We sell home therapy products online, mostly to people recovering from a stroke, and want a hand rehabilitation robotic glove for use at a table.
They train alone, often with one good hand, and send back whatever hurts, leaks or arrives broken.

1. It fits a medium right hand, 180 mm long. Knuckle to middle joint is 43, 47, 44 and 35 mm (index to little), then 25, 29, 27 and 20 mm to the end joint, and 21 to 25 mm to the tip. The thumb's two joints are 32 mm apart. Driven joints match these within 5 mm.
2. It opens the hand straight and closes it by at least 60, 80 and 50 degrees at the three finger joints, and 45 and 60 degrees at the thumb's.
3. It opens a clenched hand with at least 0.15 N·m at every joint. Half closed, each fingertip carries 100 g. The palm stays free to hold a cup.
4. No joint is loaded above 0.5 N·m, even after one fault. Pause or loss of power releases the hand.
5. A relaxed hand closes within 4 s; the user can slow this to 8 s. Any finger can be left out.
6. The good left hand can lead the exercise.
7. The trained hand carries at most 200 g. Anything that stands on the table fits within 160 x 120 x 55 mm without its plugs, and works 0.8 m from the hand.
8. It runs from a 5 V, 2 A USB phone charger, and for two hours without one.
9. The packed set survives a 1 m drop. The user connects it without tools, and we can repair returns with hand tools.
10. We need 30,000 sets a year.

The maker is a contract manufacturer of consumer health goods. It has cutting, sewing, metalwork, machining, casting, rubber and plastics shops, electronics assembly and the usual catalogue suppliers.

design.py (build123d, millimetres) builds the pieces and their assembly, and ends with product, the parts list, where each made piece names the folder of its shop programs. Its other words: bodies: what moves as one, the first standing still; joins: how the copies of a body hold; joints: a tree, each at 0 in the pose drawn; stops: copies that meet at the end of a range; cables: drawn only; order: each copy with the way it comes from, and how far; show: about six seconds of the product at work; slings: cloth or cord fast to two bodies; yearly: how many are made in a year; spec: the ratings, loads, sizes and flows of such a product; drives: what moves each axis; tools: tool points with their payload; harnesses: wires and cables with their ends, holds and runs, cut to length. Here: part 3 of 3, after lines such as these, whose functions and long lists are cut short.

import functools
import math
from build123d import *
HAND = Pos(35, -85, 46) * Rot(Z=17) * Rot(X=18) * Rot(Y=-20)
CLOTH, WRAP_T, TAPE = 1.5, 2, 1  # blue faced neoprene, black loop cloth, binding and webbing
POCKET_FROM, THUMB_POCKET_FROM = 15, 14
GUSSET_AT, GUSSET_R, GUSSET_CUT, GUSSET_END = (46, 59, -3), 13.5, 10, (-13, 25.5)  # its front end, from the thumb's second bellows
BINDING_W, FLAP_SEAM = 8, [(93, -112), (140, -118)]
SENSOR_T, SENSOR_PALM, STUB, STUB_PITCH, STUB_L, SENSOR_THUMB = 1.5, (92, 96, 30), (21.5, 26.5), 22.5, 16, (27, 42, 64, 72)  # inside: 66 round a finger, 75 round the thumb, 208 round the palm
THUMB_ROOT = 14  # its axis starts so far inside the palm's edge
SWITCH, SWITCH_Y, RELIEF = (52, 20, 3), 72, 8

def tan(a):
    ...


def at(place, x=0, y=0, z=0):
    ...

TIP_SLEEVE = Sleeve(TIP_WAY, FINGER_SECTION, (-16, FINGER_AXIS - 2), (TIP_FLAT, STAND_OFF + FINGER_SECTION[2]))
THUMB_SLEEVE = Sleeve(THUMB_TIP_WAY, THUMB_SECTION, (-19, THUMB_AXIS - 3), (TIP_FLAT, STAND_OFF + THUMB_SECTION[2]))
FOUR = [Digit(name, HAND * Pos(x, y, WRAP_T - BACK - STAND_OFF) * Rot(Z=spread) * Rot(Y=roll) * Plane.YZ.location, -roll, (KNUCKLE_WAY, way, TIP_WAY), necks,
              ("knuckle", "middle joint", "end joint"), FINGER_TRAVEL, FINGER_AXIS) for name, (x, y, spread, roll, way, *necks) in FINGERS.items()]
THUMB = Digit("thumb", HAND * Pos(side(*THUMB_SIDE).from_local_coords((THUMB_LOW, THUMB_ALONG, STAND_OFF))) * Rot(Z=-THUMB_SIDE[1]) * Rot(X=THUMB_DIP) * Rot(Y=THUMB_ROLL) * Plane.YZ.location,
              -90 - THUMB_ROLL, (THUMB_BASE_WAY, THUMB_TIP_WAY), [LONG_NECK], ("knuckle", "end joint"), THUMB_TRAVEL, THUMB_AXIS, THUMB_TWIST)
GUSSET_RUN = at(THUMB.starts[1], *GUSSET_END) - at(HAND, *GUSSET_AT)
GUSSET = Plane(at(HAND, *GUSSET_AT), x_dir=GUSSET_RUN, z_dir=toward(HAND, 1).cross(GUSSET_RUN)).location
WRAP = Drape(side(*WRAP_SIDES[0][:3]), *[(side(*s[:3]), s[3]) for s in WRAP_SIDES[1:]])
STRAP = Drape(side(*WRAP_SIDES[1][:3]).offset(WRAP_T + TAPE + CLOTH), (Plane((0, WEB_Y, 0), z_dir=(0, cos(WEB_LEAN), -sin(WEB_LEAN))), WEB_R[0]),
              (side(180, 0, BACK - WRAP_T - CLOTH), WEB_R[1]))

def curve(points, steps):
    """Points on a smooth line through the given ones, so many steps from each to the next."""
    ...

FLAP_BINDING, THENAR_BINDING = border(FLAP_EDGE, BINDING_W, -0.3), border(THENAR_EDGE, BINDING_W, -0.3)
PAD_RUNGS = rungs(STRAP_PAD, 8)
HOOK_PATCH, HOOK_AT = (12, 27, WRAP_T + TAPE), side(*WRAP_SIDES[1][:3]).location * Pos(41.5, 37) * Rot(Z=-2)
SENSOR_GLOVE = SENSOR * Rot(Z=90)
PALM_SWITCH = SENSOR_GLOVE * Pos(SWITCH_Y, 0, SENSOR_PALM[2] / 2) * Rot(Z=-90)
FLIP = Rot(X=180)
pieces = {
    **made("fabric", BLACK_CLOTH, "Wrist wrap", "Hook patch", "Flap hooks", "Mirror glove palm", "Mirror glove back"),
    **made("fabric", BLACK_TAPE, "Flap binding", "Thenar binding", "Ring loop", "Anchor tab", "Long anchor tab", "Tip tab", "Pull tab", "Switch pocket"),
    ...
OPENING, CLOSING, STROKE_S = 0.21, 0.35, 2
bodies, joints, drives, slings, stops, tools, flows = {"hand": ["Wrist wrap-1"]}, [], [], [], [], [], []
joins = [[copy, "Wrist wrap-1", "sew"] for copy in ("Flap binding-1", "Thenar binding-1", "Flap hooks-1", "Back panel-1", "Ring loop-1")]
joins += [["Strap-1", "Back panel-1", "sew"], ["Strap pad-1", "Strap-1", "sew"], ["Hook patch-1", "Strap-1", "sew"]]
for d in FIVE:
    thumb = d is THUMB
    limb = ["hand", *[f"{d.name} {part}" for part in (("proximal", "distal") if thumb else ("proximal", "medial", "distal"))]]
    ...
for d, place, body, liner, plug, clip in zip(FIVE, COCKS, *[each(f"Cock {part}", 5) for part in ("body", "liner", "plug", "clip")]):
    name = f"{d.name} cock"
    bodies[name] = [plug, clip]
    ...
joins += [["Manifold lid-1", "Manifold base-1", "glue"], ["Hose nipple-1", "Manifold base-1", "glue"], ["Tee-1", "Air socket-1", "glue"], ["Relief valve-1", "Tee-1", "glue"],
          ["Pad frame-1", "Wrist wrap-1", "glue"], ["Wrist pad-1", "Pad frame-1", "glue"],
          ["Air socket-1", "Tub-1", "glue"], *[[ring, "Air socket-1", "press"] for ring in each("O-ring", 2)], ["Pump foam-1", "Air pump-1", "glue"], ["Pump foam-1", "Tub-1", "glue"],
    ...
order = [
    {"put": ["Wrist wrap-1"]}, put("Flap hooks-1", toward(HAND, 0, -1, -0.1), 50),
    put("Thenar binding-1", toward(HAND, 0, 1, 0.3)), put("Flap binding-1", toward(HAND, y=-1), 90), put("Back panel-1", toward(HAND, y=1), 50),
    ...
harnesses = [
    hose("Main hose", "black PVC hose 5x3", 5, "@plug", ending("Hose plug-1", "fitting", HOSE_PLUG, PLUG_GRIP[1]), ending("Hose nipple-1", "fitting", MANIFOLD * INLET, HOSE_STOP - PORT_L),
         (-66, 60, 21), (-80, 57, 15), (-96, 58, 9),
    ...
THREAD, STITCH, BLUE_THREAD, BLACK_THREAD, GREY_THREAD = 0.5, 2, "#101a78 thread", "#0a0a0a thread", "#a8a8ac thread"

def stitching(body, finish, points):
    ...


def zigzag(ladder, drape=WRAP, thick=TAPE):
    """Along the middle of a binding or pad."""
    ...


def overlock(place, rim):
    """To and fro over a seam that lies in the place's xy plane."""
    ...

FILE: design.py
def tip_seam(d, sleeve, pocket_from):
    """Round the pocket, and on along the sleeve's free edges."""
    wide, edge, nose = sleeve.section
    x, y, place = sleeve.long + nose + THREAD / 2, (wide + THREAD) / 2, d.starts[-1] * sleeve.place
    hems = [overlock(place * Pos(0, 0, STITCH / 2), Edge.make_line((STITCH / 2, s * y), (pocket_from - STITCH / 2, s * y))) for s in (-1, 1)]
    return [*hems[0], *overlock(place, Wire(FilletPolyline((pocket_from, -y), (x, -y), (x, y), (pocket_from, y), radius=edge).edges())), *hems[1][::-1]]


def sensor_seams():
    """Down both sides of the sensor glove and along its thumb, and round the palm side of its cuff."""
    (wide, long, high), (thumb_d, thumb_x, turn, reach) = SENSOR_PALM, SENSOR_THUMB
    y, edge = (wide + THREAD) / 2, at(Pos(thumb_x, wide / 2 - THUMB_ROOT) * Rot(Z=turn), y=(thumb_d + THREAD) / 2)
    thumb = [(edge.X + (far - edge.Y) / tan(turn), far) for far in (y, reach - STITCH / 2)]
    sides = [Wire(Polyline((BINDING_W + STITCH, y), *thumb).edges()), Edge.make_line((BINDING_W + STITCH, -y), (long - high / 2, -y))]
    top = (high + THREAD) / 2 + TAPE
    cuff = Wire(FilletPolyline(*[(BINDING_W / 2, s * (y + TAPE), z) for s, z in ((-1, 0), (-1, top), (1, top), (1, 0))], radius=top - 1).edges())
    return [*[overlock(SENSOR_GLOVE, rim) for rim in sides], [at(SENSOR_GLOVE, *(cuff @ (k / 40))) for k in range(41)]]


GUSSET_SEAM = Pos(0, GUSSET_R + THREAD / 2) * Edge.make_line((0, 0), (GUSSET_RUN.length - GUSSET_CUT, 0))
PATCH_SEAM = RectangleRounded(HOOK_PATCH[0] - 2, HOOK_PATCH[1] - 2, 1).wire()
threads = [stitching("hand", BLACK_THREAD, zigzag(FLAP_BINDING)), stitching("hand", BLACK_THREAD, zigzag(THENAR_BINDING)),
           stitching("hand", BLACK_THREAD, [at(HAND, *WRAP.point(p, THREAD / 2)) for p in curve(FLAP_SEAM, 8)]),
           stitching("hand", BLUE_THREAD, [at(HAND * HOOK_AT * Pos(PATCH_SEAM @ (k / 36)), z=HOOK_PATCH[2] + CLOTH + THREAD / 2) for k in range(37)]),
           stitching("hand", BLUE_THREAD, zigzag(PAD_RUNGS, STRAP, CLOTH)),
           *[stitching(f"{d.name} distal", BLUE_THREAD, tip_seam(d, TIP_SLEEVE, POCKET_FROM)) for d in FOUR],
           stitching("thumb distal", BLUE_THREAD, tip_seam(THUMB, THUMB_SLEEVE, THUMB_POCKET_FROM)),
           *[stitching("thumb proximal", BLUE_THREAD, overlock(half, GUSSET_SEAM)) for half in (GUSSET, GUSSET * FLIP)],
           *[stitching("hand", BLACK_THREAD, seam) for seam in sensor_seams()],
           stitching("hand", GREY_THREAD, [at(PALM_SWITCH, STITCH * k - SWITCH[0] / 2, -SWITCH[1] / 2 - 2 - THREAD / 2, THREAD) for k in range(SWITCH[0] // STITCH + 1)])]

OPEN_HAND = {joint["name"]: round(0.85 * joint["range"][0]) for joint in joints if "flexes" in joint}
FIST = {name: 0 for name in OPEN_HAND}

product = {
    "name": "Pneumatic hand rehabilitation robot glove", "yearly": 30000,
    "pieces": pieces, "bodies": bodies, "joins": joins, "joints": joints, "stops": stops, "slings": slings, "drives": drives, "tools": tools,
    "harnesses": harnesses, "cables": threads, "order": order,
    "show": [{"light": True, "seconds": 0.5}, *[{"move": pose, "seconds": STROKE_S} for pose in (OPEN_HAND, FIST, OPEN_HAND, FIST)]],
    "spec": {"grams": 500, "volts": 5, "watts": 4.5, "run_hours": 2, "flows": flows},
}
